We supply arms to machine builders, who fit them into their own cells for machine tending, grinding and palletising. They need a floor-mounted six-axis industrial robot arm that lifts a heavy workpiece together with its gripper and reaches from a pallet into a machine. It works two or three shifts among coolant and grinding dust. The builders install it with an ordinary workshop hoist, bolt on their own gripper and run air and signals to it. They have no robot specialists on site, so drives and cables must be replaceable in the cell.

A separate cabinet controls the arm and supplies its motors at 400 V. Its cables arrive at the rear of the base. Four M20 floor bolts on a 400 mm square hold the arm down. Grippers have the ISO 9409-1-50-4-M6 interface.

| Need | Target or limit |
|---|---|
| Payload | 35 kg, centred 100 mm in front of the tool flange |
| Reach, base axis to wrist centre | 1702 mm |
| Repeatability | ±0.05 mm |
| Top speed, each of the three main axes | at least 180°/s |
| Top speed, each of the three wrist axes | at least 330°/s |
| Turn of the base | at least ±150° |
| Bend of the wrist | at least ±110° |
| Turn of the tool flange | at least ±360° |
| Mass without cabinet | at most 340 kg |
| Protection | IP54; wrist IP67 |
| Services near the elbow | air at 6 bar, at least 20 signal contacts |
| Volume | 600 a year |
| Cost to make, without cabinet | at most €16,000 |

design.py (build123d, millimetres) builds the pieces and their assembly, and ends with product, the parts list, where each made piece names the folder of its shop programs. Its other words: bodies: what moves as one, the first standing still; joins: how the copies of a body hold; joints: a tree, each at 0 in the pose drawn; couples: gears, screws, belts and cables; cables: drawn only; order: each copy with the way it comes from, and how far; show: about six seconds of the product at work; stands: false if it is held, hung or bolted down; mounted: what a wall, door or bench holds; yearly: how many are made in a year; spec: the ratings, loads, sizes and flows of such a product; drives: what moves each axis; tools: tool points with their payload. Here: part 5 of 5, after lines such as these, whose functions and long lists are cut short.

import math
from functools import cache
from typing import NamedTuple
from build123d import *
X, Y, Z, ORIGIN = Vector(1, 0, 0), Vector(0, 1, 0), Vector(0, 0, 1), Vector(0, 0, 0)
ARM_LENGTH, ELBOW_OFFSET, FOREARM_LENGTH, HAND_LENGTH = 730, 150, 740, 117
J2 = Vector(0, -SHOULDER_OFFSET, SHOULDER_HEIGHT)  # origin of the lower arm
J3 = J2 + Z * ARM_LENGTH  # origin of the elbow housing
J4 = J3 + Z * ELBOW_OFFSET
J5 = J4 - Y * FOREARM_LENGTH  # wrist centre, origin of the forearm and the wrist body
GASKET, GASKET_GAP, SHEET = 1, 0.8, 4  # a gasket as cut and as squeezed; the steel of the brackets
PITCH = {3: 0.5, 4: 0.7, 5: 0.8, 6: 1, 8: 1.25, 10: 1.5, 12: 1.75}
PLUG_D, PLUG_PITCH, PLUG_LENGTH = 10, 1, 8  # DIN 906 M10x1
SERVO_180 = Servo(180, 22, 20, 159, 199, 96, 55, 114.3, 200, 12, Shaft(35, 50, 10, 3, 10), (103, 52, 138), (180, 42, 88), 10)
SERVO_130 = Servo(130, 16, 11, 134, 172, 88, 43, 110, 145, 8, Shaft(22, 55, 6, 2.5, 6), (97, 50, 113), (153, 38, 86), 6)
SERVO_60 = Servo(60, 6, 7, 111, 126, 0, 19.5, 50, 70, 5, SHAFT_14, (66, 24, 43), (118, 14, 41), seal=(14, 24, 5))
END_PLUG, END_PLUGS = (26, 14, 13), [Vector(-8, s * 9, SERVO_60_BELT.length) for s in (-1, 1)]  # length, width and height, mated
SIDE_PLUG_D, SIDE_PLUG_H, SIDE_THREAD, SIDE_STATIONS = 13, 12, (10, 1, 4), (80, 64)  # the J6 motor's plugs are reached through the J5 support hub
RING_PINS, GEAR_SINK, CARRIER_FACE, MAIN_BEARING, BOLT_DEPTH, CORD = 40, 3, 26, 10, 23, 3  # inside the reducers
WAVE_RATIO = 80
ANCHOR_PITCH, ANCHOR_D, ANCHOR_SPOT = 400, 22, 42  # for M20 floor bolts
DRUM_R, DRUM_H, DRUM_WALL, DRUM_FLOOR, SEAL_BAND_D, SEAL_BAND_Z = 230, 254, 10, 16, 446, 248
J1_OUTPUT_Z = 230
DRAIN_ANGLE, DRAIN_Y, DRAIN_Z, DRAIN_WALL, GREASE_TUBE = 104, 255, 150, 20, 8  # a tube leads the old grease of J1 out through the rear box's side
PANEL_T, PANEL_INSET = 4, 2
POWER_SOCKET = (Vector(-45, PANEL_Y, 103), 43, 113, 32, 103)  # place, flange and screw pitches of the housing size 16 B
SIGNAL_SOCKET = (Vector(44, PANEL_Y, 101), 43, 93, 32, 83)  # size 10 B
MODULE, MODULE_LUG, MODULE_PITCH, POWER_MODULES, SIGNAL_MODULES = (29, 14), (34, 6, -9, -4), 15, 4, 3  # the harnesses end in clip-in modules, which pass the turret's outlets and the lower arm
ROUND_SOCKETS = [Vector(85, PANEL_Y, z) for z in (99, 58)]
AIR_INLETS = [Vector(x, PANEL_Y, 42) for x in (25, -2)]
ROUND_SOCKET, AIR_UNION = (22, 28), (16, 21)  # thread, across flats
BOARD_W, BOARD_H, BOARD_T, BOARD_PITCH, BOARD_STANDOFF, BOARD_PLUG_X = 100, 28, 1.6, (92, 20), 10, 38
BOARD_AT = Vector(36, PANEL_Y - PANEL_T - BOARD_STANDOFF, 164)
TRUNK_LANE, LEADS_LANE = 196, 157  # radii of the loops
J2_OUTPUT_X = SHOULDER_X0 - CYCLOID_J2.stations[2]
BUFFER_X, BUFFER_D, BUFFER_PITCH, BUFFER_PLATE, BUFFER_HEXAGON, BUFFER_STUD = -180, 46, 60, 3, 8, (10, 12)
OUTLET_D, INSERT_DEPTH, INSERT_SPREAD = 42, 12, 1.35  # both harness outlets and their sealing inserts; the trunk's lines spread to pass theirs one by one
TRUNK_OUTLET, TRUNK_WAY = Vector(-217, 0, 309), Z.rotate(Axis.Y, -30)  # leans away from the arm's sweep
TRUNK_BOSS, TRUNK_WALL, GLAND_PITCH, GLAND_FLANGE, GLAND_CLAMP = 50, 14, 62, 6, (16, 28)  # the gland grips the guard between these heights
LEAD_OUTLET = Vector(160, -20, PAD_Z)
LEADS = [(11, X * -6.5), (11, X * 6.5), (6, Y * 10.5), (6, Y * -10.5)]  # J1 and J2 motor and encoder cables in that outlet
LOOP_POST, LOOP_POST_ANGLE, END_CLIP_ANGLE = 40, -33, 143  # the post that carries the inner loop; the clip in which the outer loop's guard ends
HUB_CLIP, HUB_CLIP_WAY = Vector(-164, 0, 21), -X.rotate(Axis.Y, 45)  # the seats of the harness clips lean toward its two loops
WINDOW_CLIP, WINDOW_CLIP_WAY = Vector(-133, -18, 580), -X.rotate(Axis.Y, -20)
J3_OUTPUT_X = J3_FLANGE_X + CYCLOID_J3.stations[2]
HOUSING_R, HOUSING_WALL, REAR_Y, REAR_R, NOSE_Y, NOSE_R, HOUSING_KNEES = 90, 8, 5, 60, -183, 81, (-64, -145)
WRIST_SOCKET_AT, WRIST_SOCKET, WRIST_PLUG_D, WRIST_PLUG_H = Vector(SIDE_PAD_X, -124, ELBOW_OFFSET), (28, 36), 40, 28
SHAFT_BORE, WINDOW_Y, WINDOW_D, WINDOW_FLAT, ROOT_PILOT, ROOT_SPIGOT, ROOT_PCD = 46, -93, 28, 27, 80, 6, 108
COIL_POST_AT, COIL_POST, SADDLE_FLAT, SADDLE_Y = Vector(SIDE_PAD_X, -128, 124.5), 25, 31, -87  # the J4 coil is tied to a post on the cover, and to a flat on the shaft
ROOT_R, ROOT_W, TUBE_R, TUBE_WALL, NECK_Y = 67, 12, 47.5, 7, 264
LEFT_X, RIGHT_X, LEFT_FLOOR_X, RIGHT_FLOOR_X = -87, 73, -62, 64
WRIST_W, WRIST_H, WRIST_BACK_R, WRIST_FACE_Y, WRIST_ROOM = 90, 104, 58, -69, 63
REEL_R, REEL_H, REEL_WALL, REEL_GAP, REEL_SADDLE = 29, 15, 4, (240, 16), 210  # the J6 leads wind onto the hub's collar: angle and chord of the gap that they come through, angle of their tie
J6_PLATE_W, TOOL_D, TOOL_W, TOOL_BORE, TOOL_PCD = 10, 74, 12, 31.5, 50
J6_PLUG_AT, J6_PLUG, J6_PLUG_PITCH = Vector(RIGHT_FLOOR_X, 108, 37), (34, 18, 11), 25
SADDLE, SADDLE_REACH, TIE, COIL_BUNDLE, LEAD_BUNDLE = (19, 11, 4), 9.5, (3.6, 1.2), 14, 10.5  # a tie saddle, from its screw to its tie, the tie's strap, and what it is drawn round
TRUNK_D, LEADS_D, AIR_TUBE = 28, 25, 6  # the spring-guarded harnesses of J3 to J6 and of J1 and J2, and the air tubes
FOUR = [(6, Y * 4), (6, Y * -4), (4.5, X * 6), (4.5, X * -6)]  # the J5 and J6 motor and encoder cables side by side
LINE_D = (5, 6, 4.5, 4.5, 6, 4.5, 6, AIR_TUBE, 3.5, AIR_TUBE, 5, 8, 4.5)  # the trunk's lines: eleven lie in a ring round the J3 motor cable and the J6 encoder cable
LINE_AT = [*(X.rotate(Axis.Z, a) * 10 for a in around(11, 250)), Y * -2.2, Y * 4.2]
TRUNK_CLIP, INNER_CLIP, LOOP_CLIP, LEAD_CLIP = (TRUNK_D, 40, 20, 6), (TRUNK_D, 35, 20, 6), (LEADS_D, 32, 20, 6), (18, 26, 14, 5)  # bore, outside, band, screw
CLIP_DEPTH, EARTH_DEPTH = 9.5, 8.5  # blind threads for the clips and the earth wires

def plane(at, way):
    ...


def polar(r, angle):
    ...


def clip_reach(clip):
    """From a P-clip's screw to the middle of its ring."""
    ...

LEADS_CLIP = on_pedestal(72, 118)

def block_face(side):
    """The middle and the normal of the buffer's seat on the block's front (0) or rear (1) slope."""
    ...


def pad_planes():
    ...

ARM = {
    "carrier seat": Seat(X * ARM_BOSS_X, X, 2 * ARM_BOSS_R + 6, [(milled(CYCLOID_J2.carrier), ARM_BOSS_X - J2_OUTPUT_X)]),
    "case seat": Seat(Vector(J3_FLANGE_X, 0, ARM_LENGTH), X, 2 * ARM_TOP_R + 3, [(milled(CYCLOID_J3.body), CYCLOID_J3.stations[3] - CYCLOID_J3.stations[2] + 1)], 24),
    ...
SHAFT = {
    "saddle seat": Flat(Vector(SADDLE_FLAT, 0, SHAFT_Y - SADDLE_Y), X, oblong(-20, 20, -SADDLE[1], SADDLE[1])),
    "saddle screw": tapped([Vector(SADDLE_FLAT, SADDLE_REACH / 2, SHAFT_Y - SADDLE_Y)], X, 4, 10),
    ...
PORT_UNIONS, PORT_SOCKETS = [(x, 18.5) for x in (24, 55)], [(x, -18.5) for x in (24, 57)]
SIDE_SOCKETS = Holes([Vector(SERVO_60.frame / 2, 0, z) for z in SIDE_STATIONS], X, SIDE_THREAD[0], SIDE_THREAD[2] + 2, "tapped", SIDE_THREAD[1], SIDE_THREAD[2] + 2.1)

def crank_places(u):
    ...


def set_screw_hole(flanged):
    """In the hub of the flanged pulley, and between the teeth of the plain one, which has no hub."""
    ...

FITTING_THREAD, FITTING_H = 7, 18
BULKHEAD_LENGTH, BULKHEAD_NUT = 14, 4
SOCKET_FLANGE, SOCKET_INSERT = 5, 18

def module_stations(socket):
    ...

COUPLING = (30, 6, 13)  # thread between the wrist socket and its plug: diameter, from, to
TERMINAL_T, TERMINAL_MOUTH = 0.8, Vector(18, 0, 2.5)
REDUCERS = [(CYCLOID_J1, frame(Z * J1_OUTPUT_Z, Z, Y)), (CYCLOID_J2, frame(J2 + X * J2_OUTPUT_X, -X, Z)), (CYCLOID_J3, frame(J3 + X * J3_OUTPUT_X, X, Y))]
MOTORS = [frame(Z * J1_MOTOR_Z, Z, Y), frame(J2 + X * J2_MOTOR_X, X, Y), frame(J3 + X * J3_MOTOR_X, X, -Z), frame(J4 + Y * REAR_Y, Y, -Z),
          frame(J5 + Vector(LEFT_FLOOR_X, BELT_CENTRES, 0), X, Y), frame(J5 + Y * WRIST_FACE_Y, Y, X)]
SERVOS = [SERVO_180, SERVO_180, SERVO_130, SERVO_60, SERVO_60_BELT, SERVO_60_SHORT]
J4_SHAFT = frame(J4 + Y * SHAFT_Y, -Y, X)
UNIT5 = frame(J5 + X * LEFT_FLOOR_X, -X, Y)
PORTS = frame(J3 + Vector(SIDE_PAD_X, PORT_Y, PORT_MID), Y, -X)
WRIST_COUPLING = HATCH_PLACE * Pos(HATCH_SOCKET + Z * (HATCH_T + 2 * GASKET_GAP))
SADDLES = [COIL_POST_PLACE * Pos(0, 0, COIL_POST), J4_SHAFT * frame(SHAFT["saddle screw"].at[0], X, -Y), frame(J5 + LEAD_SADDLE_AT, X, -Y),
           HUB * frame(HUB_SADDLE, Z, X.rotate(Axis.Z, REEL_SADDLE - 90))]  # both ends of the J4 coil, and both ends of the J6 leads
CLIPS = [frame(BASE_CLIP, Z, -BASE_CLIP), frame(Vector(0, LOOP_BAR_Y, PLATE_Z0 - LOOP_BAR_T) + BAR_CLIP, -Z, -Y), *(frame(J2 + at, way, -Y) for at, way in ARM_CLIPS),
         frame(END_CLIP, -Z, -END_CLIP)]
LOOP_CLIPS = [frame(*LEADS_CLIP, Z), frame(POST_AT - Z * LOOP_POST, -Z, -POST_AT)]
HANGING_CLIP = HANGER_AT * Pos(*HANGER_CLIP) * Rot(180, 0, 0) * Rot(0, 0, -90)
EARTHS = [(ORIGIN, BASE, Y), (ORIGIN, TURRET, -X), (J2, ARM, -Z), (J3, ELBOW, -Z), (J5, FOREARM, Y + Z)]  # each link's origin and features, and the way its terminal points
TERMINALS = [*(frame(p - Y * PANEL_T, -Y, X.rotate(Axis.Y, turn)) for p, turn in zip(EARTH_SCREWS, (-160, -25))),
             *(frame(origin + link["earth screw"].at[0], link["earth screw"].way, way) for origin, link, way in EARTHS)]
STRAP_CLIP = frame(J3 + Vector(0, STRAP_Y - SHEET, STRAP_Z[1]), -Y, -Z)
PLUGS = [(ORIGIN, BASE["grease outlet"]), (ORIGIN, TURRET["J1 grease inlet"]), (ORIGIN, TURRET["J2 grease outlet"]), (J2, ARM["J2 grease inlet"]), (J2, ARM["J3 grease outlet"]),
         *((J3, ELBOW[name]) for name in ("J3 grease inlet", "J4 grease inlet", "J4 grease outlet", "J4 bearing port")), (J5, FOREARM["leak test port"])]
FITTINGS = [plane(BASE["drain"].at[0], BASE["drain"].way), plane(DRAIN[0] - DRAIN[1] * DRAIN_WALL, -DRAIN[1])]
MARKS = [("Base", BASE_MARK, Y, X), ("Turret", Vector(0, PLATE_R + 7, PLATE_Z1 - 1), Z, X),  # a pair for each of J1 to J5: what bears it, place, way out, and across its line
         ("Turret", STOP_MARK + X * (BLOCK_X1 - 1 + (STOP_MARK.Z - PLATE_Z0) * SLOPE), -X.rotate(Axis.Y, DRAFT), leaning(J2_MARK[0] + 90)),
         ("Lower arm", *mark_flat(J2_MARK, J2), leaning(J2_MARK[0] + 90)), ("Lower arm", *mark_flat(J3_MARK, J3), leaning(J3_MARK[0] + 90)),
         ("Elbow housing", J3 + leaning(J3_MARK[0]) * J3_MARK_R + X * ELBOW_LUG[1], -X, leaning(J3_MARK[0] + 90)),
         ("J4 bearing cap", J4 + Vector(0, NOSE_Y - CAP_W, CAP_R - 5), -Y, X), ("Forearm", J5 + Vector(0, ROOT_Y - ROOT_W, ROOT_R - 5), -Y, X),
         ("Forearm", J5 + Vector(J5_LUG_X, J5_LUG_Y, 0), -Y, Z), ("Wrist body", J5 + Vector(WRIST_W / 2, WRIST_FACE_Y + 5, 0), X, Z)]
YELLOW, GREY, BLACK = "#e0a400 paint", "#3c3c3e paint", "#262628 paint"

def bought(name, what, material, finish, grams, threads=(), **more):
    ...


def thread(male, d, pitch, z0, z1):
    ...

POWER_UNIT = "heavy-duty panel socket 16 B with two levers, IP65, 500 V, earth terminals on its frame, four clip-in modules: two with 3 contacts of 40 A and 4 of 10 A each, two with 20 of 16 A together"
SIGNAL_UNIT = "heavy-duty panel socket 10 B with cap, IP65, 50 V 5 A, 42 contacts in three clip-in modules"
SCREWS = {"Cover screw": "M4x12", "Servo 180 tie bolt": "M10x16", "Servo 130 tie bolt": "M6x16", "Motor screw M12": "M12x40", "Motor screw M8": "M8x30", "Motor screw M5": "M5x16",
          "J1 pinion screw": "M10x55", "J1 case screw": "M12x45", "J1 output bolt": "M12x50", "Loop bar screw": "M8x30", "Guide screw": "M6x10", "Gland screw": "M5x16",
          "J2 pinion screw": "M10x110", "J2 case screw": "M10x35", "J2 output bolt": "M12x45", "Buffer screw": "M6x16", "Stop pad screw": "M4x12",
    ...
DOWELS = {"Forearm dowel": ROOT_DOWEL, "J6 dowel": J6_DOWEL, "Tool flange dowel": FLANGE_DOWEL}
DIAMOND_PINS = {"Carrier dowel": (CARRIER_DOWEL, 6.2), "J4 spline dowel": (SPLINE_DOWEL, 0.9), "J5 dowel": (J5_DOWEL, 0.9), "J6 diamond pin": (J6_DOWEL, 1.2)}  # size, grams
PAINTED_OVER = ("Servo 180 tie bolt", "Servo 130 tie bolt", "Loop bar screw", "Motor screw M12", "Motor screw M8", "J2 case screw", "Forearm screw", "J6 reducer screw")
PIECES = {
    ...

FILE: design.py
    **bought("Pulley", "timing pulley HTD 5M with flanges, 30 teeth, 9 mm belt, bore 14, keyway", "aluminium 6061", "aluminium", 70, set_screw_hole(True).threads()),
    **bought("Plain pulley", "timing pulley HTD 5M without flanges or hub, 30 teeth, 9 mm belt, bore 14, keyway", "aluminium 6061", "aluminium", 41, set_screw_hole(False).threads()),
    **bought("Belt", "timing belt round-tooth 5 mm, 9 wide, endless, 450 long, 90 teeth", "rubber", "black rubber", 14, flexible=True),
    **bought("Buffer", "polyurethane buffer 46 x 30 on a two-hole steel plate", "polyurethane", "#38342c plastic", 105),
    **bought("Rear buffer", "polyurethane buffer 46 x 27 on a steel hexagon with an M10 stud", "polyurethane", "#38342c plastic", 145,
             [thread(True, BUFFER_STUD[0], PITCH[BUFFER_STUD[0]], 0, -BUFFER_STUD[1])]),
    **bought("Trunk gland", "split flange gland for a 42 mm sealing insert and a 28 mm guard, with strain relief and a weep slot, two M5", "PA6", "black plastic", 26),
    **bought("Trunk insert", "slit sealing insert 42 with 13 holes, one for each line, IP65", "rubber", "black rubber", 19),
    **bought("Drain plug", "drain and breather plug M10x1 with a sintered filter, hexagon socket 5", "brass", "brass", 3.5, [thread(True, PLUG_D, PLUG_PITCH, 0, -PLUG_LENGTH)]),
    **bought("Coil post", "hexagon standoff M4 x 25, tapped through", "steel", "zinc steel", 6, [thread(False, 4, PITCH[4], 0, COIL_POST)]),
    **bought("Tie saddle", "screw-on cable tie saddle 19 x 11, for a countersunk M4", "PA6", "black plastic", 0.7),
    **bought("Coil tie", "heat-stabilised nylon tie, 3.6 wide and 120 long", "PA6", "black plastic", 0.4, flexible=True),
    **bought("Lead tie", "heat-stabilised nylon tie, 3.6 wide and 100 long", "PA6", "black plastic", 0.3, flexible=True),
    **bought("Grease fitting", "straight compression fitting M10x1 for an 8 mm tube", "brass", "brass", 20, [thread(True, PLUG_D, PLUG_PITCH, 0, -FITTING_THREAD)]),
    **bought("Loop post", "hexagon standoff M6 x 40, male and female", "steel", "zinc steel", 40, [thread(True, 6, PITCH[6], 0, -CLIP_DEPTH), thread(False, 6, PITCH[6], LOOP_POST, 1.5)]),
    **bought("Shaft grommet", "slit grommet 28 for two 6 mm and two 4.5 mm cables", "rubber", "black rubber", 6),
    **bought("Lead grommet", "slit sealing grommet 42 for two 11 mm and two 6 mm cables, IP65", "rubber", "black rubber", 19),
    **bought("Long hose stud", "hexagon standoff M8 x 17, male and female", "steel", "zinc steel", 38, [thread(True, 8, PITCH[8], 0, -8)]),
    **bought("Short hose stud", "hexagon adapter M8 to M6 x 8", "steel", "zinc steel", 11, [thread(True, 8, PITCH[8], 0, -8)]),
    **bought("Power socket", POWER_UNIT, "aluminium", "#9a9cae paint", 270), **bought("Power module", POWER_UNIT, "PC", "grey plastic", 15),
    **bought("Encoder socket", SIGNAL_UNIT, "aluminium", "#9a9cae paint", 114), **bought("Encoder module", SIGNAL_UNIT, "PC", "grey plastic", 12),
    **bought("Power socket gasket", "flange gasket for a 16 B socket, NBR", "rubber", "black rubber", 2),
    **bought("Encoder socket gasket", "flange gasket for a 10 B socket, NBR", "rubber", "black rubber", 2),
    **bought("Round socket", "circular panel socket M22 with a plug-in insert, IP67, 12 pins, 30 V 3 A", "zinc", "black", 35, [thread(True, ROUND_SOCKET[0], 1, 0, -BULKHEAD_LENGTH)]),
    **bought("Round socket nut", "panel nut M22x1", "brass", "nickel", 7, [thread(False, ROUND_SOCKET[0], 1, 0, BULKHEAD_NUT)]),
    **bought("Air union", "push-in bulkhead union M16, 6 mm tube, 10 bar", "brass", "black", 30, [thread(True, AIR_UNION[0], 1, 0, -BULKHEAD_LENGTH)]),
    **bought("Air union nut", "panel nut M16x1", "brass", "nickel", 6, [thread(False, AIR_UNION[0], 1, 0, BULKHEAD_NUT)]),
    **bought("Round socket washer", "flat sealing washer 22 x 28 x 1, NBR", "rubber", "black rubber", 0.3),
    **bought("Air union washer", "flat sealing washer 16 x 21 x 1, NBR", "rubber", "black rubber", 0.2),
    **bought("Earth stud washer", "flat sealing washer 4 x 8 x 1, NBR", "rubber", "black rubber", 0.05),
    **bought("Earth terminal", "earth ring tongue with a serrated eye, for an M4 screw and 2.5 mm2", "copper", "tin", 0.8),
    **bought("J6 plug", "keyed, latched socket and plug with a mounting foot, 6 contacts of 500 V 8 A and 8 for signals", "PA6", "black plastic", 12),
    **bought("J6 motor plug", "keyed miniature circular plug M10x1, 6 contacts of 500 V 6 A", "brass", "nickel", 9, [thread(True, *SIDE_THREAD[:2], 0, -SIDE_THREAD[2])]),
    **bought("J6 encoder plug", "keyed miniature circular plug M10x1, 8 screened contacts for signals", "brass", "nickel", 9, [thread(True, *SIDE_THREAD[:2], 0, -SIDE_THREAD[2])]),
    **bought("User socket", "circular flange socket 26 square, 12 pins, 30 V 3 A", "aluminium", "black", 18),
    **bought("Board standoff", "hexagon standoff M3 x 10, male and female", "brass", "brass", 2, [thread(True, 3, PITCH[3], 0, -PANEL_T), thread(False, 3, PITCH[3], BOARD_STANDOFF, 1.5)]),
    **bought("Wrist socket", "keyed circular panel socket M28, IP67, 12 contacts of 500 V 8 A and 16 screened for signals", "zinc", "nickel", 70,
             [thread(True, WRIST_SOCKET[0], 1, 0, -BULKHEAD_LENGTH), thread(True, COUPLING[0], 1, *COUPLING[:0:-1])]),
    **bought("Wrist plug", "keyed circular plug with a coupling nut, IP67, 12 contacts of 500 V 8 A and 16 screened for signals", "zinc", YELLOW, 85, [thread(False, COUPLING[0], 1, *COUPLING[1:])]),
    **bought("Wrist socket nut", "panel nut M28x1", "brass", "nickel", 9, [thread(False, WRIST_SOCKET[0], 1, 0, BULKHEAD_NUT)]),
    **bought("Wrist socket washer", "flat sealing washer 28 x 36 x 1, NBR", "rubber", "black rubber", 0.5),
    **bought("Trunk clip", "P-clip 28 mm, band 20 wide, rubber-lined steel, M6", "steel", "zinc steel", 24),
    **bought("Loop clip", "P-clip 25 mm, band 20 wide, rubber-lined steel, M6", "steel", "zinc steel", 21),
    **bought("Hanger clip", "P-clip 28 mm with a thick cushion, band 20 wide, M6", "steel", YELLOW, 34),
    **bought("Lead clip", "P-clip 18 mm, band 14 wide, rubber-lined steel, M5", "steel", YELLOW, 14),
    **bought("Grease plug", "taper screw plug DIN906 M10x1, steel, hexagon socket 5", "mild steel S235", "blackened steel", 3.9, [thread(True, PLUG_D, PLUG_PITCH, 0, -PLUG_LENGTH)]),
    **{name: {"bought": f"ISO4762 {size}", **({"finish": YELLOW} if name in PAINTED_OVER else {"finish": "zinc steel"} if name == "J3 case screw" else {})} for name, size in SCREWS.items()},
    "Stop pin nut": {"bought": "ISO4032 M12", "finish": YELLOW}, "Tension bolt": {"bought": "ISO4017 M4x25"}, "Tension nut": {"bought": "ISO4032 M4"},
    "Lead clip nut": {"bought": "ISO4032 M5"}, "Hanger clip nut": {"bought": "ISO4032 M6"}, "Earth nut": {"bought": "ISO4032 M4"},
    "Pulley set screw": {"bought": "ISO4026 M5x8"}, "Chamber cover screw": {"bought": "ISO10642 M4x10", "finish": YELLOW},
    "Saddle screw": {"bought": "ISO10642 M4x10"},
    **{name: {"bought": "ISO2338 {}x{}".format(*size)} for name, size in DOWELS.items()},
    **{name: bought(name, "diamond locating pin {} x {}, straight, hardened and ground, shank m6".format(*size), "tool steel", "ground steel", grams)[name]
       for name, (size, grams) in DIAMOND_PINS.items()},
}


def n(name, first, last=None):
    """Copies 1 to first, or first to last."""
    return [f"{name}-{k}" for k in (range(first, last + 1) if last else range(1, first + 1))]


def one(*names):
    return [f"{name}-1" for name in names]


MOTOR_NAMES = [("180", 1), ("180", 2), ("130", 1), ("60", 1), ("60 belt", 1), ("60 short", 1)]


def motor_part(k, part):
    return ["Servo {} {part}-{}".format(*MOTOR_NAMES[k - 1], part=part)]


def motor(k):
    tag, copy = MOTOR_NAMES[k - 1]
    parts = ["case", "stator", "brake", "encoder"] + ["seal"] * bool(SERVOS[k - 1].seal)
    return [f"Servo {tag} {part}-{copy}" for part in parts] + n(f"Servo {tag} bearing", 2 * copy - 1, 2 * copy)


def ties(k):
    tag, copy = MOTOR_NAMES[k - 1]
    return n(f"Servo {tag} tie bolt", 4 * copy - 3, 4 * copy)


def rotor(k):
    return motor_part(k, "rotor")


def earth(k):
    """The terminal and the screw of link k, counted from the base."""
    return [f"Earth terminal-{k + 2}", f"Earth screw-{k}"]


def saddle(k):
    """Saddle k, its screw and its tie."""
    return [f"Tie saddle-{k}", f"Saddle screw-{k}", f"Coil tie-{k}" if k < 3 else f"Lead tie-{k - 2}"]


def case_side(k):
    return one(f"J{k} reducer case", f"J{k} case O ring") + n(f"J{k} reducer bearing", 2) + n(f"J{k} case screw", REDUCERS[k - 1][0].screws)


def carrier_side(k):
    return [*one(f"J{k} reducer carrier", f"J{k} carrier O ring"), f"Carrier dowel-{k}"] + n(f"J{k} reducer disc", 2) + n(f"J{k} output bolt", 3 * REDUCERS[k - 1][0].cranks)


CRANKS = [(k + 1, c + 1, place * Pos(at)) for k, (unit, place) in enumerate(REDUCERS) for c, at in enumerate(crank_places(unit))]
BODIES = {
    "base": one("Base"),
    "turret": one("Turret", "Stop pin", "Stop sleeve", "Stop pin nut", "Loop bar", "Loop post", "Trunk gland", "Trunk insert", "Lead grommet", "Buffer", "Rear buffer") + carrier_side(1) + case_side(2)
    + motor(1) + motor(2) + ties(1) + ties(2) + n("Pinion seal", 2) + n("Motor screw M12", 8) + n("Loop bar screw", 2) + n("Buffer screw", 2) + n("Gland screw", 2)
    + n("Grease plug", 2, 3) + ["Trunk clip-2", "Trunk clip screw-2", "Trunk clip-5", "Trunk clip screw-5", "Loop clip-2", "Loop clip screw-2"] + n("Zero mark", 2, 3) + earth(2),
    "lower arm": one("Lower arm", "Long hose stud", "Short hose stud") + carrier_side(2) + case_side(3) + n("Stop pad", 2) + n("Stop pad plate", 2) + n("Stop pad screw", 4)
    + n("Stop block", 2) + n("Stop face", 2) + n("Stop block screw", 4) + n("Grease plug", 4, 5) + n("Trunk clip", 3, 4) + n("Trunk clip screw", 3, 4) + n("Zero mark", 4, 5) + earth(3),
    "elbow": one("Elbow housing", "J3 pinion seal", "J3 bolt ring", "J4 bearing outer ring", "J4 bearing cap", "J4 front seal", "J4 rear seal", "J4 circular spline", "J4 motor plate",
                 "Motor O ring", "Port bracket", "Harness hanger", "Hanger clip", "Hanger clip screw", "Hanger clip nut", "Lead strap", "Lead clip", "Lead clip screw", "Lead clip nut",
                 "Chamber cover", "Chamber gasket", "Wrist socket", "Wrist socket washer", "Wrist socket nut", "Wrist plug", "Coil post", "J4 tail bearing outer ring", "J4 spline O ring", "J4 plate O ring")
    + carrier_side(3) + motor(3) + ties(3) + motor(4) + n("Motor screw M8", 4) + n("Motor screw M5", 4) + n("J4 cap screw", 12) + n("J4 spline screw", 8) + n("J4 sunk spline screw", 8)
    + n("Bracket screw", 4) + n("User socket", 2) + n("User socket screw", 8) + n("Air union", 3, 4) + n("Air union nut", 3, 4) + n("Strap screw", 2) + n("Grease plug", 6, 9)
    + one("J4 spline dowel") + n("Chamber cover screw", 5) + n("Zero mark", 6, 7) + earth(4) + saddle(1),
    "forearm": one("Forearm", "Forearm O ring", "Forearm dowel", "J4 shaft", "Shaft grommet", "J4 bearing inner ring", "J4 lock nut", "J4 flexspline", "J5 reducer housing",
                   "J5 seal", "J5 bearing outer ring", "J5 motor plate", "Tension block", "Tension bolt", "Tension nut", "Belt", "J6 plug", "J4 tail bearing inner ring", "J4 circlip")
    + motor(5) + n("J4 cup screw", 8) + n("Forearm screw", 12) + n("J5 reducer screw", 12) + n("J5 motor screw", 4) + n("J5 plate screw", 4) + n("Tension block screw", 2)
    + n("J6 plug screw", 2) + n("Wrist cover", 2) + n("Cover gasket", 2) + n("Cover screw", 12) + ["Grease plug-10"] + n("Zero mark", 8, 9) + earth(5) + saddle(2) + saddle(3),
    "wrist": one("Wrist body", "J5 reducer output", "J5 bolt ring", "J5 support hub", "J5 bearing inner ring", "J6 motor plate", "J6 reducer housing") + motor(6) + n("J5 output bolt", 12)
    + one("J5 dowel", "J6 dowel", "J6 diamond pin") + n("J5 hub screw", 6) + n("Motor screw M5", 5, 8) + n("J6 reducer screw", 12) + ["Motor O ring-2", "Zero mark-10"]
    + one("J6 motor plug", "J6 encoder plug") + saddle(4),
    "flange": one("Tool flange", "Tool flange dowel", "J6 reducer output") + n("Tool flange screw", 16),
    **{f"J{k} rotor": rotor(k) + one(f"J{k} pinion", f"J{k} pinion screw") for k in (1, 2, 3)},
    **{f"J{k} crank {c}": [f"J{k} reducer crank-{c}"] for k, c, _ in CRANKS},
    "J4 rotor": rotor(4) + one("J4 wave generator", "J4 generator screw"),
    "J5 rotor": rotor(5) + one("Pulley", "Pulley set screw"),
    "J5 input": ["J5 reducer input-1", "Plain pulley-1", "Pulley set screw-2"],
    "J6 rotor": rotor(6) + one("J6 reducer input", "J6 generator screw"),
}
LINKS = list(BODIES)[:7]
AXES = [(Z * J1_OUTPUT_Z, Z, (-170, 170)), (J2 + X * J2_OUTPUT_X, X, (-95, 155)), (J3 + X * J3_OUTPUT_X, -X, (-80, 185)),
        (J4 + Y * NOSE_Y, -Y, (-185, 185)), (J5, X, (-130, 130)), (J5 + Y * WRIST_FACE_Y, -Y, (-400, 400))]
RATINGS = [(1500, 3900, 220), (1300, 3250, 220), (580, 1500, 220), (114, 304, 350), (110, 213, 350), (61, 96, 470)]  # N m rated and peak, degrees a second


def hinge(name, on, moves, at, axis, span=None):
    return {"name": name, "type": "hinge", "on": on, "moves": moves, "at": list(at), "axis": list(axis), **({"range": list(span)} if span else {})}


JOINTS = [hinge(f"J{k + 1}", LINKS[k], LINKS[k + 1], *axis) for k, axis in enumerate(AXES)]
JOINTS += [hinge(f"J{k + 1} rotor", on, f"J{k + 1} rotor", MOTORS[k].position, AXES[k][1]) for k, on in enumerate(("turret", "turret", "elbow", "elbow", "forearm", "wrist"))]
JOINTS += [hinge(f"J{k} crank {c}", LINKS[k], f"J{k} crank {c}", place.position, AXES[k - 1][1]) for k, c, place in CRANKS]
JOINTS += [hinge("J5 input", "forearm", "J5 input", UNIT5.position, X)]


def unit_couple(follows, drive, ratio, *between):
    return {"follows": follows, "drive": drive, "ratio": ratio, "between": list(between), "unit": True}


COUPLES = [unit_couple(f"J{k} crank {c}", f"J{k}", -RING_PINS, f"J{k} reducer crank-{c}", f"J{k} reducer carrier-1") for k, c, _ in CRANKS]
COUPLES += [{"follows": f"J{k} rotor", "drive": f"J{k} crank 1", "ratio": -(unit.wheel / unit.pinion) - (k == 2) / RING_PINS, "between": one(f"J{k} pinion", f"J{k} reducer crank")}
            for k, (unit, _) in enumerate(REDUCERS, 1)]  # the J2 motor stands on the case's side, which makes 81 turns of the 80
COUPLES += [unit_couple("J4 rotor", "J4", -WAVE_RATIO, *one("J4 wave generator", "J4 flexspline")), unit_couple("J5 input", "J5", -WAVE_RATIO, *one("J5 reducer input", "J5 reducer output")),
            {"follows": "J5 rotor", "drive": "J5 input", "between": one("Plain pulley", "Pulley"), "belt": "Belt-1"},
            unit_couple("J6 rotor", "J6", -WAVE_RATIO, *one("J6 reducer input", "J6 reducer output"))]
JOINS = [[*pair, "press"] for pair in (("Pinion seal-1", "Turret-1"), ("Pinion seal-2", "Turret-1"), one("J3 pinion seal", "Elbow housing"), one("J4 rear seal", "Elbow housing"),
                                       one("J4 front seal", "J4 bearing cap"), one("J5 seal", "Forearm"), one("Drum seal", "Base"), one("Stop sleeve", "Stop pin"),
                                       one("Lead grommet", "Turret"), one("Trunk insert", "Turret"), one("Shaft grommet", "J4 shaft"))]
# The dowels and the diamond pins' shanks are m6 in H7, a light drive fit, and are shut in by what they locate
JOINS += [[pin, f"{seat}-1", "press"] for pins, seat in ((one("J6 dowel", "J6 diamond pin"), "Wrist body"), (one("J5 dowel"), "J5 reducer output"), (one("Forearm dowel"), "J4 shaft"),
                                                        (one("J4 spline dowel"), "Elbow housing"),
                                                        (one("Tool flange dowel"), "J6 reducer output"), *(([f"Carrier dowel-{k}"], f"J{k} reducer carrier") for k in (1, 2, 3))) for pin in pins]
JOINS += [[pad, plate, "overmould"] for pad, plate in zip(n("Stop pad", 2) + n("Stop face", 2), n("Stop pad plate", 2) + n("Stop block", 2))]
JOINS += [[part, "Lane wall-1", "weld"] for part in one("Trunk shelf", "Leads shelf") + n("Guide foot", 4)]  # TIG stitches in a jig, under the shelves
JOINS += [[saddle(k)[2], saddle(k)[0], "tie"] for k in (1, 2, 3, 4)]
JOINS += [[*one("J5 bearing inner ring", "J5 support hub"), "glue"]]  # retaining compound
JOINS += [[f"Zero mark-{k}", f"{mark[0]}-1", "glue"] for k, mark in enumerate(MARKS, 1)]


def put(copies, way=None, travel=0):
    return {"put": copies if isinstance(copies, list) else [copies], **({"from": list(way), "travel": travel} if way else {})}


def group(name, way, travel, *steps):
    return [{"group": name, "steps": list(steps)}, put(f"@{name}", way, travel)]


def cycloid_steps(k, out):
    """Reducer k with its O-rings, onto the link that holds its case; out is the way its output looks."""
    unit = REDUCERS[k - 1][0]
    parts = one(f"J{k} reducer case", f"J{k} reducer carrier") + n(f"J{k} reducer bearing", 2) + n(f"J{k} reducer disc", 2) + n(f"J{k} reducer crank", unit.cranks)
    return [*group(f"J{k} reducer", out, 220, put(parts), put(f"J{k} case O ring-1", -out, 60), put([f"J{k} carrier O ring-1", f"Carrier dowel-{k}"], out, 20)),
            put(n(f"J{k} case screw", unit.screws), out, 60)]


def pinion_steps(k, out, screws_of_motor):
    return [*group(f"J{k} motor", out, 300, put(motor(k) + rotor(k)), put(ties(k), out, 25), put(f"J{k} pinion-1", -out, 70), put(f"J{k} pinion screw-1", -out, 130)),
            put(screws_of_motor, out, 50)]


def plug_step(k):
    return put(f"Grease plug-{k}", PLUGS[k - 1][1].way, 15)


def mark_step(k):
    return put(f"Zero mark-{k}", MARKS[k - 1][2], 10)


def clip_steps(name, k, way, travel):
    return [put(f"{name}-{k}", way, travel), put(f"{name} screw-{k}", way, travel)]


def pad_steps(k):
    way, copy = pad_planes()[k - 1].z_dir, (k - 1) % 2 + 1
    steel, pad, screw = ("Stop pad plate", "Stop pad", "Stop pad screw") if k < 3 else ("Stop block", "Stop face", "Stop block screw")
    return [*group(f"pad {k}", way, 15, put(f"{steel}-{copy}"), put(f"{pad}-{copy}", way, 20)), put(n(screw, 2 * copy - 1, 2 * copy), way, 30)]


def saddle_steps(k):
    way = Plane(SADDLES[k - 1]).z_dir
    return [put(saddle(k)[0], way, 15), put(saddle(k)[1], way, 15), {"put": saddle(k)[2:], "in_place": "tied"}]


def earth_steps(k):
    return [put(copy, EARTHS[k - 1][1]["earth screw"].way, 45) for copy in earth(k)]


ORDER = [
    put("Base-1"), plug_step(1), *(put(f"Grease fitting-{k}", p.z_dir, 20) for k, p in enumerate(FITTINGS, 1)),
    *clip_steps("Trunk clip", 1, Z, 260), *clip_steps("Loop clip", 1, LEADS_CLIP[1], 35), *earth_steps(1), put("Drain plug-1", Z, 15),
    *group("loop guide", Z, 250, put("Lane wall-1"), put(n("Guide foot", 4), -Z, 20), put("Trunk shelf-1", Z, 30), put("Leads shelf-1", Z, 60)), put(n("Guide screw", 4), Z, 250),
    *cycloid_steps(1, Z), put("Drum seal-1", Z, 30), mark_step(1),
    *group("turret", Z, 150, put("Turret-1"), put("Pinion seal-1", Z, 300), put("Pinion seal-2", X, 40), put("Loop bar-1", -Z, 50), put(n("Loop bar screw", 2), Z, 40),
           *clip_steps("Trunk clip", 2, -Z, 50), *clip_steps("Trunk clip", 5, -Z, 50), put("Loop post-1", -Z, 20), *clip_steps("Loop clip", 2, -Z, 30), *earth_steps(2),
           put("Trunk insert-1", TRUNK_WAY, 30), put("Trunk gland-1", TRUNK_WAY, 30), put(n("Gland screw", 2), TRUNK_WAY, 30), put("Lead grommet-1", Z, 30), mark_step(2), mark_step(3)),
    put(n("J1 output bolt", 9), Z, 300), *pinion_steps(1, Z, n("Motor screw M12", 4)), plug_step(2), plug_step(3),
    *group("stop pin", -Z, 60, put("Stop pin-1"), put("Stop sleeve-1", -Z, 45)), {"put": ["Stop pin nut-1"], "path": [list(Z * 14), list(-Y * 90)]},
    put("Buffer-1", block_face(0)[1], 30), put(n("Buffer screw", 2), block_face(0)[1], 25), put("Rear buffer-1", block_face(1)[1], 30),
    *cycloid_steps(2, -X), *pinion_steps(2, X, n("Motor screw M12", 5, 8)),
    *group("lower arm", -X, 160, put("Lower arm-1"), *[step for k in (1, 2, 3, 4) for step in pad_steps(k)], mark_step(4), mark_step(5),
           put("Long hose stud-1", ARM["stud 1"].way, 15), put("Short hose stud-1", ARM["stud 2"].way, 15), plug_step(4), plug_step(5)),
    put(n("J2 output bolt", 9), -X, 80), *earth_steps(3), *clip_steps("Trunk clip", 3, HUB_CLIP_WAY, 40),
    *clip_steps("Trunk clip", 4, WINDOW_CLIP_WAY, 55), *cycloid_steps(3, X),
    *group("elbow", X, 150, put("Elbow housing-1"), put("J3 pinion seal-1", X, 100), put("J4 rear seal-1", Y, 80), *map(plug_step, (6, 7, 8, 9)), mark_step(6),
           *group("J4 shaft", -Y, 170, put("J4 shaft-1"), put("Forearm dowel-1", -Y, 15), put("Shaft grommet-1", Z, 15),
                  put(one("J4 bearing outer ring", "J4 bearing inner ring"), Y, 150), put("J4 lock nut-1", Y, 140), *saddle_steps(2)),
           *group("J4 cap", -Y, 30, put("J4 bearing cap-1"), put("J4 front seal-1", -Y, 15), mark_step(7)), put(n("J4 cap screw", 12), -Y, 25),
           put(one("J4 tail bearing outer ring", "J4 tail bearing inner ring"), Y, 80), put("J4 circlip-1", Y, 70), put("J4 flexspline-1", Y, 70), put(n("J4 cup screw", 8), Y, 70),
           put("J4 spline dowel-1", Y, 50), put("J4 spline O ring-1", Y, 50), put("J4 circular spline-1", Y, 50), put(n("J4 sunk spline screw", 8), Y, 50),
           *group("J4 motor", Y, 60, put(motor(4) + rotor(4)), put("Motor O ring-1", -Y, 35), put("J4 motor plate-1", -Y, 40), put(n("Motor screw M5", 4), Y, 25),
                  put("J4 wave generator-1", -Y, 35), put("J4 generator screw-1", -Y, 20), put("J4 plate O ring-1", -Y, 35)), put(n("J4 spline screw", 8), Y, 45),
           put("Chamber gasket-1", -X, 20),  # the J4 coil is laid through the window, and plugged to the socket in its cover
           *group("chamber cover", -X, 60, put("Chamber cover-1"), put("Wrist socket washer-1", -X, 10), put("Wrist socket-1", -X, 25), put("Wrist socket nut-1", X, 20),
                  put("Coil post-1", X, 15), put("Chamber cover screw-5", -X, 15), *saddle_steps(1)),
           put(n("Chamber cover screw", 4), -X, 15), put("Wrist plug-1", -X, 20),
           *earth_steps(4), put(one("Port bracket", "Harness hanger"), -X, 40), put(n("Bracket screw", 4), -X, 15), put(n("Air union", 3, 4) + n("User socket", 2), -Y, 20),
           put(n("Air union nut", 3, 4), Y, 14), put(n("User socket screw", 8), -Y, 15), put("Hanger clip-1", -X, 30), put("Hanger clip screw-1", Z, 20), put("Hanger clip nut-1", -Z, 15),
           *group("lead strap", -Y, 25, put("Lead strap-1"), put("Lead clip-1", -Y, 15), put("Lead clip screw-1", -Y, 30), put("Lead clip nut-1", Y, 15)), put(n("Strap screw", 2), -Y, 20)),
    put("J3 bolt ring-1", X, 90), put(n("J3 output bolt", 6), X, 130), *pinion_steps(3, X, n("Motor screw M8", 4)),
    *group("forearm", -Y, 40, put("Forearm-1"), put("J5 seal-1", X, 30), put("Forearm O ring-1", Y, 15), plug_step(10), mark_step(8), mark_step(9),
           *group("wrist", -Y, 140, put("Wrist body-1"), put(one("J6 dowel", "J6 diamond pin"), -Y, 15), mark_step(10)),
           *group("J5 reducer", -X, 60, put(one("J5 reducer housing", "J5 reducer output", "J5 reducer input")), put("J5 dowel-1", X, 15),
                  put("Plain pulley-1", -X, 30), put("Pulley set screw-2", -Z, 20)),
           put(n("J5 reducer screw", 12), -X, 40), put("J5 bolt ring-1", X, 130), put(n("J5 output bolt", 12), X, 130),
           *group("J5 motor", -X, 170, put(motor(5) + rotor(5)), put("J5 motor plate-1", -X, 40), put(n("J5 motor screw", 4), X, 25),
                  put("Pulley-1", -X, 30), put("Pulley set screw-1", -Z, 20)),
           put(n("J5 plate screw", 4), -X, 40),
           *group("tensioner", -X, 40, put("Tension bolt-1"), put("Tension nut-1", Y, 25), put("Tension block-1", Y, 25)), put(n("Tension block screw", 2), -X, 40),
           {"put": ["Belt-1"], "in_place": "wound"},  # endless: with the motor slid forward it is hung on the flanged pulley, and pushed onto the plain one from its end
           *group("J6 drive", -Y, 130, put(motor(6) + rotor(6)), put("Motor O ring-2", -Y, 35), put("J6 motor plate-1", -Y, 40), put(n("Motor screw M5", 5, 8), Y, 25),
                  put("J6 reducer input-1", -Y, 35), put("J6 generator screw-1", -Y, 20), put(one("J6 reducer housing", "J6 reducer output"), -Y, 35), put("Tool flange dowel-1", -Y, 10)),
           put(n("J6 reducer screw", 12), -Y, 40),
           *group("J5 support", X, 50, put("J5 support hub-1"), put(one("J5 bearing outer ring", "J5 bearing inner ring"), -X, 30)), put(n("J5 hub screw", 6), X, 35),
           put(one("J6 motor plug", "J6 encoder plug"), X, 60), *saddle_steps(3), *saddle_steps(4),
           *earth_steps(5), put("J6 plug-1", X, 25), put(n("J6 plug screw", 2), X, 25), put("Tool flange-1", -Y, 20), put(n("Tool flange screw", 16), -Y, 25)),
    *[{"put": [f"Forearm screw-{k}"], "path": [list(-Y * 24), list((J4_SHAFT * Pos(p.X, p.Y)).position - J4_SHAFT.position)]} for k, p in enumerate(SHAFT["root screws"].at, 1)],
    *[step for k, way in enumerate((-X, X)) for step in (put(f"Cover gasket-{k + 1}", way, 30), put(f"Wrist cover-{k + 1}", way, 30), put(n("Cover screw", 6 * k + 1, 6 * k + 6), way, 20))],
    put("Panel gasket-1", Y, 20),
    *group("panel", Y, 60, put("Connector panel-1"), put(one("Power socket gasket", "Encoder socket gasket") + n("Round socket washer", 2) + n("Air union washer", 2)
                                                   + n("Earth stud washer", 2), Y, 10),
           put(one("Power socket", "Encoder socket") + n("Power module", POWER_MODULES) + n("Encoder module", SIGNAL_MODULES) + n("Round socket", 2) + n("Air union", 2), Y, 30),
           put(n("Socket screw", 8) + n("Earth stud", 2) + n("Chain screw", 2), Y, 50), put(n("Round socket nut", 2) + n("Air union nut", 2), -Y, 25),
           put(n("Earth terminal", 2), -Y, 15), put(n("Earth nut", 2), -Y, 15), put(n("Board standoff", 4), -Y, 15), put("Battery board-1", -Y, 15), put(n("Board screw", 4), -Y, 15)),
    put(n("Panel screw", 8), Y, 20),
]


# The harness. Drivers, contactors, the stop circuit and all supplies stand in the controller's cabinet; the cables end at the base's sockets.
# Rails:   400 V three-phase from six servo drivers, fused in the cabinet, by the power socket (40 A a contact for J1 and J2, 16 A for the others);
#          the stop button drops the drivers' contactors and the brakes
#          24 V 5 A for the six spring-applied brakes, one switched output each, by the power socket: each pair in its motor's module, on the 10 A contacts for J1 and J2
#          5 V 1 A and six RS-485 pairs for the encoders, by the encoder socket; 3.6 V from the fused battery board keeps their turn counts
# Earth:   2.5 mm2 from the power socket to the panel and the base, and in the trunk to the turret, the lower arm and the elbow, each on a screw of its own;
#          the motor cables' fourth cores end on the power socket's frame; that of J6 earths the forearm at the plug, and the wrist through its motor's flange
# Guards:  the trunk is 13 lines in greased spring guards of 28, filled to 57 %: one in the drum, one from the turret to the elbow, and between them each line passes
#          the sealing insert by a hole of its own; the four leads of J1 and J2 have a guard of 25 and a lane of their own in the drum
# Fitting: both harnesses are made and tested with all their plugs, and threaded from the motors down, module after module; the slit inserts and the split gland go on afterwards
# Slack:   both loops in the drum roll through 340 degrees; the shoulder loop is 820 long and the elbow loop 750, and neither bends under R98, 3.5 diameters, in its range;
#          the J4 coil of 2 1/2 turns, tied at both ends, breathes between R41 and R73; the J6 leads, plugged and tied at both ends, wind onto the hub's collar at R32 or more;
#          service loops behind the panel give each line 200 or more of slack, so that the panel can be laid on the floor, still plugged in, for a change of the cell
# Motors:  J1, J2  11 A rated, 30 A peak, 4 x 2.5 mm2 and a brake pair, 11 across   encoder cable 6 across    in their own guard, then the turret's grommet
#          J3       5 A rated, 14 A peak, 4 x 1 mm2 and a brake pair, 8 across      encoder cable 4.5 across  in the trunk, then the lead clip
#          J4       2 A rated,  6 A peak, 4 x 0.5 mm2 and a brake pair, 6 across    encoder cable 4.5 across  in the trunk, then the lead clip
#          J5, J6   2 A rated,  6 A peak, 4 x 0.5 mm2 and a brake pair, 6 across    encoder cable 4.5 across  in the trunk, the wrist plug, the J4 coil and the forearm
# Grease:  a tube brings the outlet of J1 out to the wall of the base
def via(body, at, way, origin=ORIGIN):
    return body, origin + Vector(at), Vector(way).normalized()


def spots(body, origin, *places):
    """Places at which a cable takes the direction that its neighbours give it."""
    return [(body, origin + Vector(p), None) for p in places]

def smooth(route):
    def heading(k):
        a, b = route[k][1] - route[k - 1][1], route[k + 1][1] - route[k][1]
        return (a / a.dot(a) + b / b.dot(b)).normalized()

    return [(body, at, heading(k) if way is None else way) for k, (body, at, way) in enumerate(route)]


def backward(route):
    return [(body, at, -way) for body, at, way in route[::-1]]


def strand(route, beside):
    """One cable of a bundle; beside is its place next to the bundle's middle where the route begins."""
    points, last = [], route[0][2]
    for body, at, way in smooth(route):
        beside, last = beside - (last + way) * beside.dot(way) / (1 + last.dot(way)), way
        points.append((body, at + beside, way))
    return points


def cable(d, route, finish="black rubber"):
    return {"d": d, "finish": finish, "through": [[body, list(at), list(way)] for body, at, way in smooth(route)]}


def in_drum(body, r, angle, z, sense, climb=0):
    return via(body, (*polar(r, angle), z), (*polar(sense, angle + 90), climb))


def rolling_loop(r, start, low, high, bend, end):
    """A loop in the drum that rolls along as J1 turns: out along the floor from the angle start, up at the angle bend, and back under the turret to the angle end."""
    apex = bend - 2 - math.degrees((high - low) / 2 / r)
    return [*(in_drum("base", r, a, low, -1) for a in range(start, bend - 1, -30)), in_drum("base", r, apex, (low + high) / 2, 0, 1),
            *(in_drum("turret", r, a, high, 1) for a in range(bend, end + 1, 30))]


def service_loop(r, bend, z0, z1):
    """A hairpin in the drum behind the rear box: it comes in at the height z0, turns at the angle bend, and goes back at z1."""
    half = (z1 - z0) / 2
    return [in_drum("base", r, bend + math.degrees(abs(half) * s / r), z0 + half * (1 - c), c, math.copysign(s, half)) for c, s in (polar(1, a) for a in range(0, 181, 45))]


def ring_centre(place, clip):
    return (place * Pos(-clip_reach(clip), 0, clip[1] / 2)).position


def through_clip(body, place, clip, way):
    """Both ends of a clip's ring, passed in the sense of way."""
    along = Plane(place).y_dir
    along *= math.copysign(1, along.dot(way))
    return [via(body, ring_centre(place, clip) + along * side * clip[2] / 2, along) for side in (-1, 1)]


def over_saddle(body, k, bundle):
    """Over the screw and through the tie, beyond which the bundle flexes."""
    place = Plane(SADDLES[k - 1])
    return [via(body, place.from_local_coords((x, 0, SADDLE[2] + bundle / 2)), place.x_dir) for x in (0, SADDLE_REACH)]


def at_motor(k, mouth_at, way):
    """The mouth of a motor's socket or outlet, heading in."""
    place = Plane(MOTORS[k - 1])
    return via(JOINTS[5 + k]["on"], place.from_local_coords(mouth_at), place.from_local_coords(way) - place.origin)


def motor_socket(k, socket):
    return at_motor(k, (socket[2], 0, socket[0]), -X)


def behind_panel(at, u=0, v=0, depth=SOCKET_INSERT - GASKET_GAP):
    return via("base", at + Vector(u, -depth, v), -Y)


def behind_module(socket, k, u=0):
    return behind_panel(socket[0], u, module_stations(socket)[k])


def behind_bracket(spot, depth):
    return via("elbow", (PORTS * Pos(*spot, depth)).position, -Y)


def terminal(k, body, way=1):
    """The mouth of an earth terminal, heading out (1) or in (-1)."""
    mouth_at, root = ((TERMINALS[k - 1] * Pos(p)).position for p in (TERMINAL_MOUTH, Z * TERMINAL_MOUTH.Z))
    return via(body, mouth_at, (mouth_at - root) * way)


def in_base(*places):
    return spots("base", ORIGIN, *places)


def on_turret(*places):
    return spots("turret", ORIGIN, *places)


def on_arm(*places):
    return spots("lower arm", J2, *places)


def at_elbow(*places):
    return spots("elbow", J3, *places)


def in_forearm(*places):
    return spots("forearm", J5, *places)


def in_wrist(*places):
    return spots("wrist", J5, *places)


TRUNK_LOW, TRUNK_HIGH, LEADS_HIGH = ring_centre(CLIPS[0], INNER_CLIP).Z, ring_centre(CLIPS[1], INNER_CLIP).Z, ring_centre(LOOP_CLIPS[1], LOOP_CLIP).Z
SHOULDER_LOOP = [*on_turret((-297, 6, 410), (-387, 2, 459), (-475, -45, 469), (-510, -133, 441)), *on_arm((-462, 6, -42), (-365, -21, -55), (-267, -11, -31))]
ELBOW_LOOP = [*on_arm((-204, 25, 659), (-276, 55, 710), (-356, 69, 757), (-420, 41, 816)), *at_elbow((-427, -27, 145), (-368, -91, 172), (-279, -120, 168))]
DRUM_TRUNK = [*through_clip("base", CLIPS[0], INNER_CLIP, X), *rolling_loop(TRUNK_LANE, 30, TRUNK_LOW, TRUNK_HIGH, -30, 60), *through_clip("turret", CLIPS[1], INNER_CLIP, -X),
              *through_clip("turret", CLIPS[4], INNER_CLIP, -Y)]
ARM_TRUNK = [*(via("turret", TRUNK_OUTLET + TRUNK_WAY * h, TRUNK_WAY) for h in GLAND_CLAMP), *SHOULDER_LOOP,
             *through_clip("lower arm", CLIPS[2], INNER_CLIP, Z), via("lower arm", (-144, 0, 101), Z, J2), via("lower arm", (-151, 0, 136), (-5, 0, 12), J2),
             *on_arm((-166, 0, 190), (-166, 1, 300), (-142, 5, 469), (-139, 7, 529)), *through_clip("lower arm", CLIPS[3], INNER_CLIP, Z),
             *ELBOW_LOOP, *through_clip("elbow", HANGING_CLIP, TRUNK_CLIP, X)]
TRUNK_RISE = [DRUM_TRUNK[-1], via("turret", (-181, 45, 238), (-0.05, -1, 0.15)), via("turret", TRUNK_OUTLET - TRUNK_WAY * 40, TRUNK_WAY)]
TRUNK_SERVICE = [*service_loop(TRUNK_LANE, 124, 109, 39), in_drum("base", TRUNK_LANE, 95, 39, -1), DRUM_TRUNK[0]]
BASE_LEADS = [*through_clip("base", LOOP_CLIPS[0], LOOP_CLIP, X), *in_base((121, 100, 87), (155, 25, 66)), *rolling_loop(LEADS_LANE, -30, DRUM_FLOOR + LEADS_D / 2, LEADS_HIGH, -120, -60),
              *through_clip("turret", LOOP_CLIPS[1], LOOP_CLIP, Y)]
LEADS_SERVICE = [*service_loop(LEADS_LANE + 2, 98, 29, 101), BASE_LEADS[0]]
ELBOW_LEADS = [via("elbow", (-100, -126, 84), (0.57, -0.15, -0.82), J3), *at_elbow((-62, -136, 36)), *through_clip("elbow", STRAP_CLIP, LEAD_CLIP, X)]
COIL_R, COIL_ANGLES, ARCH_R = 53, range(270, 1020, 62), 24  # J4: from the tie on the cover to the tie on the shaft, and over an arch into its grommet
COIL_PITCH = (COIL_BUNDLE + 0.5) / 360


def on_coil(a):
    r = COIL_R + 10 * (a == COIL_ANGLES[0]) - 6 * (a == COIL_ANGLES[-1])
    (x, z), (u, w) = polar(r, a), polar(1, a + 90 + 10 * (r != COIL_R))
    return via("elbow" if a < 640 else "forearm", (x, COIL_POST_AT.Y + COIL_PITCH * (a - COIL_ANGLES[0] + 60), z), (u, math.degrees(COIL_PITCH / r), w), J4)


def on_arch(a):
    (x, z), drift = polar(ARCH_R, a), (WINDOW_Y - SADDLE_Y) * (a > 90) * (1 - 0.5 * (a < 180))
    return via("forearm", (ARCH_R + x, SADDLE_Y + drift, WINDOW_FLAT + 2 + z), (-z, 2 * drift * (a < 180), x), J4)


J4_COIL = [via("elbow", WRIST_COUPLING.position + X * BULKHEAD_LENGTH, X), *over_saddle("elbow", 1, COIL_BUNDLE), *map(on_coil, COIL_ANGLES), *backward(over_saddle("forearm", 2, COIL_BUNDLE)),
           *map(on_arch, range(0, 181, 45))]
THROUGH_SHAFT = [J4_COIL[-1], via("forearm", (0, WINDOW_Y, WINDOW_FLAT - 4), -Z, J4), via("forearm", (0, WINDOW_Y - 27, -5), -Y, J4), via("forearm", (0, NECK_Y + 30, 0), -Y, J5)]
REEL_X = RIGHT_FLOOR_X + SADDLE[2] + LEAD_BUNDLE / 2 + 2
J5_WRAP = [*over_saddle("forearm", 3, LEAD_BUNDLE), *(via("forearm", (REEL_X, *polar(48, a)), (0, *polar(1, a + 90)), J5) for a in (90, 150, 210, 270)),
           via("forearm", (REEL_X, 20, -48), Y, J5), via("forearm", (REEL_X, 60, -8), Z, J5), via("forearm", (REEL_X, 20, REEL_R + 3), -Y, J5),
           *(via("wrist", (REEL_X, *polar(REEL_R + 3, a)), (0, *polar(1, a + 90)), J5) for a in (90, 145)), backward(over_saddle("wrist", 4, LEAD_BUNDLE))[0]]


def beside_end(end, spot):
    """From the middle of a guard's end to a spot in its section."""
    return plane(*end[1:]).from_local_coords(spot) - end[1]


def in_guard(end, k):
    return end[0], end[1] + beside_end(end, LINE_AT[k]), end[2]


def into(route, spot):
    """A cable of the bundle that runs along route, and ends at this spot of a guard's section."""
    return backward(strand(backward(route), beside_end(route[-1], spot)))


def through_insert(k):
    """Line k from the guard in the drum, through its own hole, into the guard that leads up the arm."""
    hole = TRUNK_OUTLET + beside_end(ARM_TRUNK[0], LINE_AT[k] * INSERT_SPREAD)
    body, at, way = in_guard(ARM_TRUNK[0], k)
    return [*into(TRUNK_RISE, LINE_AT[k]), *(via(body, hole + way * h, way) for h in (-INSERT_DEPTH, 2)), via(body, at, 2 * (at - hole - way * 2) - way * (GLAND_CLAMP[0] - 2))]


def branch(body, clip, side, way):
    """Where an earth wire comes out between the coils of the trunk's guard, at one side of a clip."""
    return via(body, through_clip(body, clip, INNER_CLIP, side)[1][1] + Y * math.copysign((TRUNK_D - EARTH_WIRE) / 2, way[1]), way)


def base_lead(k, source, *places):
    """Lead k of J1 and J2 from its module round their service loop into their guard."""
    return cable(LEADS[k][0], [source, *in_base(*places), *into(LEADS_SERVICE, LEADS[k][1] * 0.86)])


def turret_lead(k, socket, *places):
    """The same lead out of the guard and up through the grommet to its motor."""
    body, at, way = BASE_LEADS[-1]
    beside = LEADS[k][1] * 0.86
    return cable(LEADS[k][0], [(body, at + way.cross(Z) * beside.X - Z * beside.Y, way), *(via("turret", LEAD_OUTLET + LEADS[k][1] + Z * z, Z) for z in (-14, 4)), *on_turret(*places), socket])


def wrist_lead(k, *rest):
    """Lead k of J5 and J6 from the wrist socket round the coil, where the four lie close, and through the shaft."""
    d, beside = FOUR[k]
    return cable(d, [*backward(strand(backward(J4_COIL), beside * 0.8))[:-1], *strand(THROUGH_SHAFT, beside), *rest])


def j6_lead(k, d, x, *places):
    """From the J6 plug round the hub's collar under the right cover, and through the hub to its plug on the motor."""
    return cable(d, [via("forearm", J6_PLUG_AT + Vector(5 + 3.5 * k, -J6_PLUG[0] / 2, 5 - 6 * k), -Y, J5), *strand(J5_WRAP, X * x), *in_wrist(*places),
                     at_motor(6, SIDE_SOCKETS.at[k] + X * SIDE_PLUG_H, -X)])


def into_wrist_plug(k):
    return via("elbow", WRIST_COUPLING.position + Vector(-WRIST_PLUG_H, *polar(6, 45 + 90 * k)), X)


def into_j6_plug(side):
    return via("forearm", J6_PLUG_AT + Vector(6, J6_PLUG[0] / 2, 1 + 3 * side), -Y, J5)


def past_lead_clip(u, v):
    return strand(ELBOW_LEADS, beside_end(ELBOW_LEADS[0], (u, v)))


def behind_fitting(at):
    return behind_panel(at, depth=BULKHEAD_LENGTH)


EARTH_WIRE, EARTH_COLOUR, RUBBER, AIR_COLOUR = LINE_D[8], "green plastic", "black rubber", "blue plastic"
POWER, SIGNAL = POWER_SOCKET[0], SIGNAL_SOCKET[0]
TRUNK_LINES = [  # colour, the way from the rear panel to the service loop, and the way on at the elbow
    (RUBBER, [behind_fitting(ROUND_SOCKETS[1]), *in_base((28, 207, 91), (-9, 193, 107))], [*at_elbow((-140, -130, 134), (-121, -142, 106)), behind_bracket(PORT_SOCKETS[0], 12)]),
    (RUBBER, [behind_module(POWER_SOCKET, 1, -8), *in_base((-53, 270, 96), (-75, 189, 118))],
     [*at_elbow((-129, -123, 124)), *past_lead_clip(4.8, 0), *at_elbow((61, -91, 39), (85, -12, 78), (63, 72, 71)), motor_socket(4, SERVO_60.power)]),
    (RUBBER, [behind_module(SIGNAL_SOCKET, 1, -7), *in_base((-49, 205, 123), (-73, 194, 123))],
     [*at_elbow((-138, -106, 132)), *past_lead_clip(1.5, 5.5), *at_elbow((67, -83, 52), (80, -15, 85), (15, 109, 83)), motor_socket(4, SERVO_60.signal)]),
    (RUBBER, [behind_module(SIGNAL_SOCKET, 1, 7), *in_base((50, 267, 101), (-70, 194, 111))],
     [*at_elbow((-143, -109, 144)), *past_lead_clip(1.5, -5.5), *at_elbow((133, -58, -79), (184, -23, -109)), motor_socket(3, SERVO_130.signal)]),
    (RUBBER, [behind_module(POWER_SOCKET, 0, -7), *in_base((-53, 265, 82), (-73, 213, 95))], [into_wrist_plug(3)]),
    (RUBBER, [behind_module(SIGNAL_SOCKET, 0, -7), *in_base((35, 266, 86), (-37, 219, 91))], [into_wrist_plug(0)]),
    (RUBBER, [behind_module(POWER_SOCKET, 0, 7), *in_base((-39, 265, 80), (-77, 188, 80))], [into_wrist_plug(1)]),
    (AIR_COLOUR, [behind_fitting(AIR_INLETS[1]), *in_base((-5, 261, 45), (-68, 191, 95))], [via("elbow", (-146, -133, 149), (0, -0.2, -1), J3), behind_bracket(PORT_UNIONS[1], BULKHEAD_LENGTH)]),
    (EARTH_COLOUR, [behind_panel(POWER, -8, -37), *in_base((-66, 198, 86), (-72, 183, 92))], [*at_elbow((-127, -147, 160), (-116, -152, 160)), terminal(6, "elbow", -1)]),
    (AIR_COLOUR, [behind_fitting(AIR_INLETS[0]), *in_base((-16, 209, 72), (-36, 195, 85))], [via("elbow", (-137, -139, 148), (0.6, 0, -0.8), J3), behind_bracket(PORT_UNIONS[0], BULKHEAD_LENGTH)]),
    (RUBBER, [behind_fitting(ROUND_SOCKETS[0]), *in_base((4, 204, 102), (-6, 200, 103))], [*at_elbow((-140, -141, 141), (-135, -140, 132)), behind_bracket(PORT_SOCKETS[1], 12)]),
    (RUBBER, [behind_module(POWER_SOCKET, 1, 6), *in_base((-38, 255, 93), (-71, 183, 108))],
     [*at_elbow((-129, -128, 132)), *past_lead_clip(-4.4, 0), *at_elbow((98, -78, -111), (131, -38, -147)), motor_socket(3, SERVO_130.power)]),
    (RUBBER, [behind_module(SIGNAL_SOCKET, 0, 7), *in_base((-36, 218, 108), (-51, 212, 107))], [into_wrist_plug(2)]),
]
CABLES = [
    cable(TRUNK_D, DRUM_TRUNK), cable(TRUNK_D, ARM_TRUNK), cable(LEADS_D, BASE_LEADS),
    *[cable(LINE_D[k], [*rear, *into(TRUNK_SERVICE, LINE_AT[k])], colour) for k, (colour, rear, _) in enumerate(TRUNK_LINES)],
    *[cable(LINE_D[k], through_insert(k), colour) for k, (colour, _, _) in enumerate(TRUNK_LINES)],
    *[cable(LINE_D[k], [in_guard(ARM_TRUNK[-1], k), *front], colour) for k, (colour, _, front) in enumerate(TRUNK_LINES)],
    base_lead(0, behind_module(POWER_SOCKET, 3), (-6, 212, 141), (37, 191, 123), (52, 162, 68), (32, 152, 45)),
    base_lead(1, behind_module(POWER_SOCKET, 2), (-39, 251, 115), (42, 202, 131), (77, 185, 93), (61, 171, 43)),
    base_lead(2, behind_module(SIGNAL_SOCKET, 2, -7), (38, 266, 115), (64, 171, 78), (56, 155, 54)),
    base_lead(3, behind_module(SIGNAL_SOCKET, 2, 7), (52, 267, 116), (82, 172, 76), (52, 163, 50)),
    turret_lead(0, motor_socket(1, SERVO_180.power), (114, 123, 361), (96, 159, 372)), turret_lead(1, motor_socket(2, SERVO_180.power), (166, -20, 307)),
    turret_lead(2, motor_socket(1, SERVO_180.signal), (111, 93, 408), (58, 115, 444)), turret_lead(3, motor_socket(2, SERVO_180.signal), (191, -63, 374)),
    wrist_lead(0, *in_forearm((27, 228, -6), (70, 174, -9)), at_motor(5, END_PLUGS[0] + Vector(END_PLUG[0] / 2, 0, END_PLUG[2] / 2), -X)),
    wrist_lead(2, *in_forearm((35, 223, 5), (68, 179, 9)), at_motor(5, END_PLUGS[1] + Vector(END_PLUG[0] / 2, 0, END_PLUG[2] / 2), -X)),
    wrist_lead(1, *in_forearm((28, 226, 13), (56, 160, 37)), into_j6_plug(1)), wrist_lead(3, *in_forearm((30, 219, 24), (62, 166, 34)), into_j6_plug(-1)),
    j6_lead(0, 6, -2.25, (75, -21, -22), (75, -4, -25), (70, 9, -17), (61, 13, -7)), j6_lead(1, 4.5, 3, (80, -18, -20), (78, -7, -18), (69, 1, -8), (60, 0, -2)),
    cable(EARTH_WIRE, [behind_panel(POWER, 8, -37), *in_base((-35, 260, 61), (35, 255, 29)), terminal(1, "base", -1)], EARTH_COLOUR),
    cable(EARTH_WIRE, [terminal(2, "base"), *in_base((72, 262, 87), (83, 210, 73), (50, 219, 31), (-39, 271, 51), (-72, 248, 50)), terminal(3, "base", -1)], EARTH_COLOUR),
    cable(EARTH_WIRE, [branch("turret", CLIPS[1], -X, (-1, -0.5, 0)), *on_turret((-34, 166, 238), (-12, 132, 250)), terminal(4, "turret", -1)], EARTH_COLOUR),
    cable(EARTH_WIRE, [branch("lower arm", CLIPS[2], -Z, (-0.6, 0.5, -0.6)), *on_arm((-190, 22, -4), (-157, 35, -35)), terminal(5, "lower arm", -1)], EARTH_COLOUR),
    cable(EARTH_WIRE, [via("forearm", J6_PLUG_AT + Vector(6, J6_PLUG[0] / 2, -7), Y, J5), *in_forearm((79, 142, 18), (79, 127, -12)), terminal(7, "forearm", -1)], EARTH_COLOUR),
    cable(3, [via("base", BOARD_AT + Vector(BOARD_PLUG_X, -BOARD_T, 0), -Y), *in_base((60, 264, 146)), *backward([behind_panel(SIGNAL, 0, 27)])], "red plastic"),
    cable(GREASE_TUBE, [via("base", FITTINGS[0].origin + FITTINGS[0].z_dir * FITTING_H, FITTINGS[0].z_dir), *in_base((-40, 232, 141)),
                        via("base", FITTINGS[1].origin + FITTINGS[1].z_dir * FITTING_H, -FITTINGS[1].z_dir)], "white plastic"),
]

product = {
    "name": "Six-axis industrial robot, 35 kg payload, 1702 mm reach",
    "yearly": 600,
    "pieces": PIECES,
    "bodies": BODIES,
    "joins": JOINS,
    "joints": JOINTS,
    "couples": COUPLES,
    "drives": [{"joint": f"J{k}", "by": motor_part(k, "stator") + rotor(k), "rated": rated, "peak": peak, "speed": speed, "brake": True} for k, (rated, peak, speed) in enumerate(RATINGS, 1)],
    "tools": [{"on": "Tool flange-1", "at": list(J5 - Y * HAND_LENGTH), "payload_kg": 35}],
    "cables": CABLES,
    "order": ORDER,
    "show": [{"move": {"J1": 55, "J2": 40, "J3": -5, "J5": 55}, "seconds": 1.3},
             {"move": {"J2": 5, "J3": 10, "J6": 180}, "seconds": 1},
             {"move": {"J1": -120, "J2": 30, "J3": 25, "J4": 95, "J5": -75}, "seconds": 1.8},
             {"move": {"J4": -95, "J6": -230}, "seconds": 1},
             {"move": {"J1": 0, "J2": 0, "J3": 0, "J4": 0, "J5": 0, "J6": 0}, "seconds": 1.4}],
    "stands": False,
    "mounted": ["Base-1"],
    "spec": {"grams": 297000, "ip": 54, "mates": [["Tool flange-1", f"PCD {TOOL_PCD}"], ["Base-1", f"holes {ANCHOR_PITCH}"]]},
}
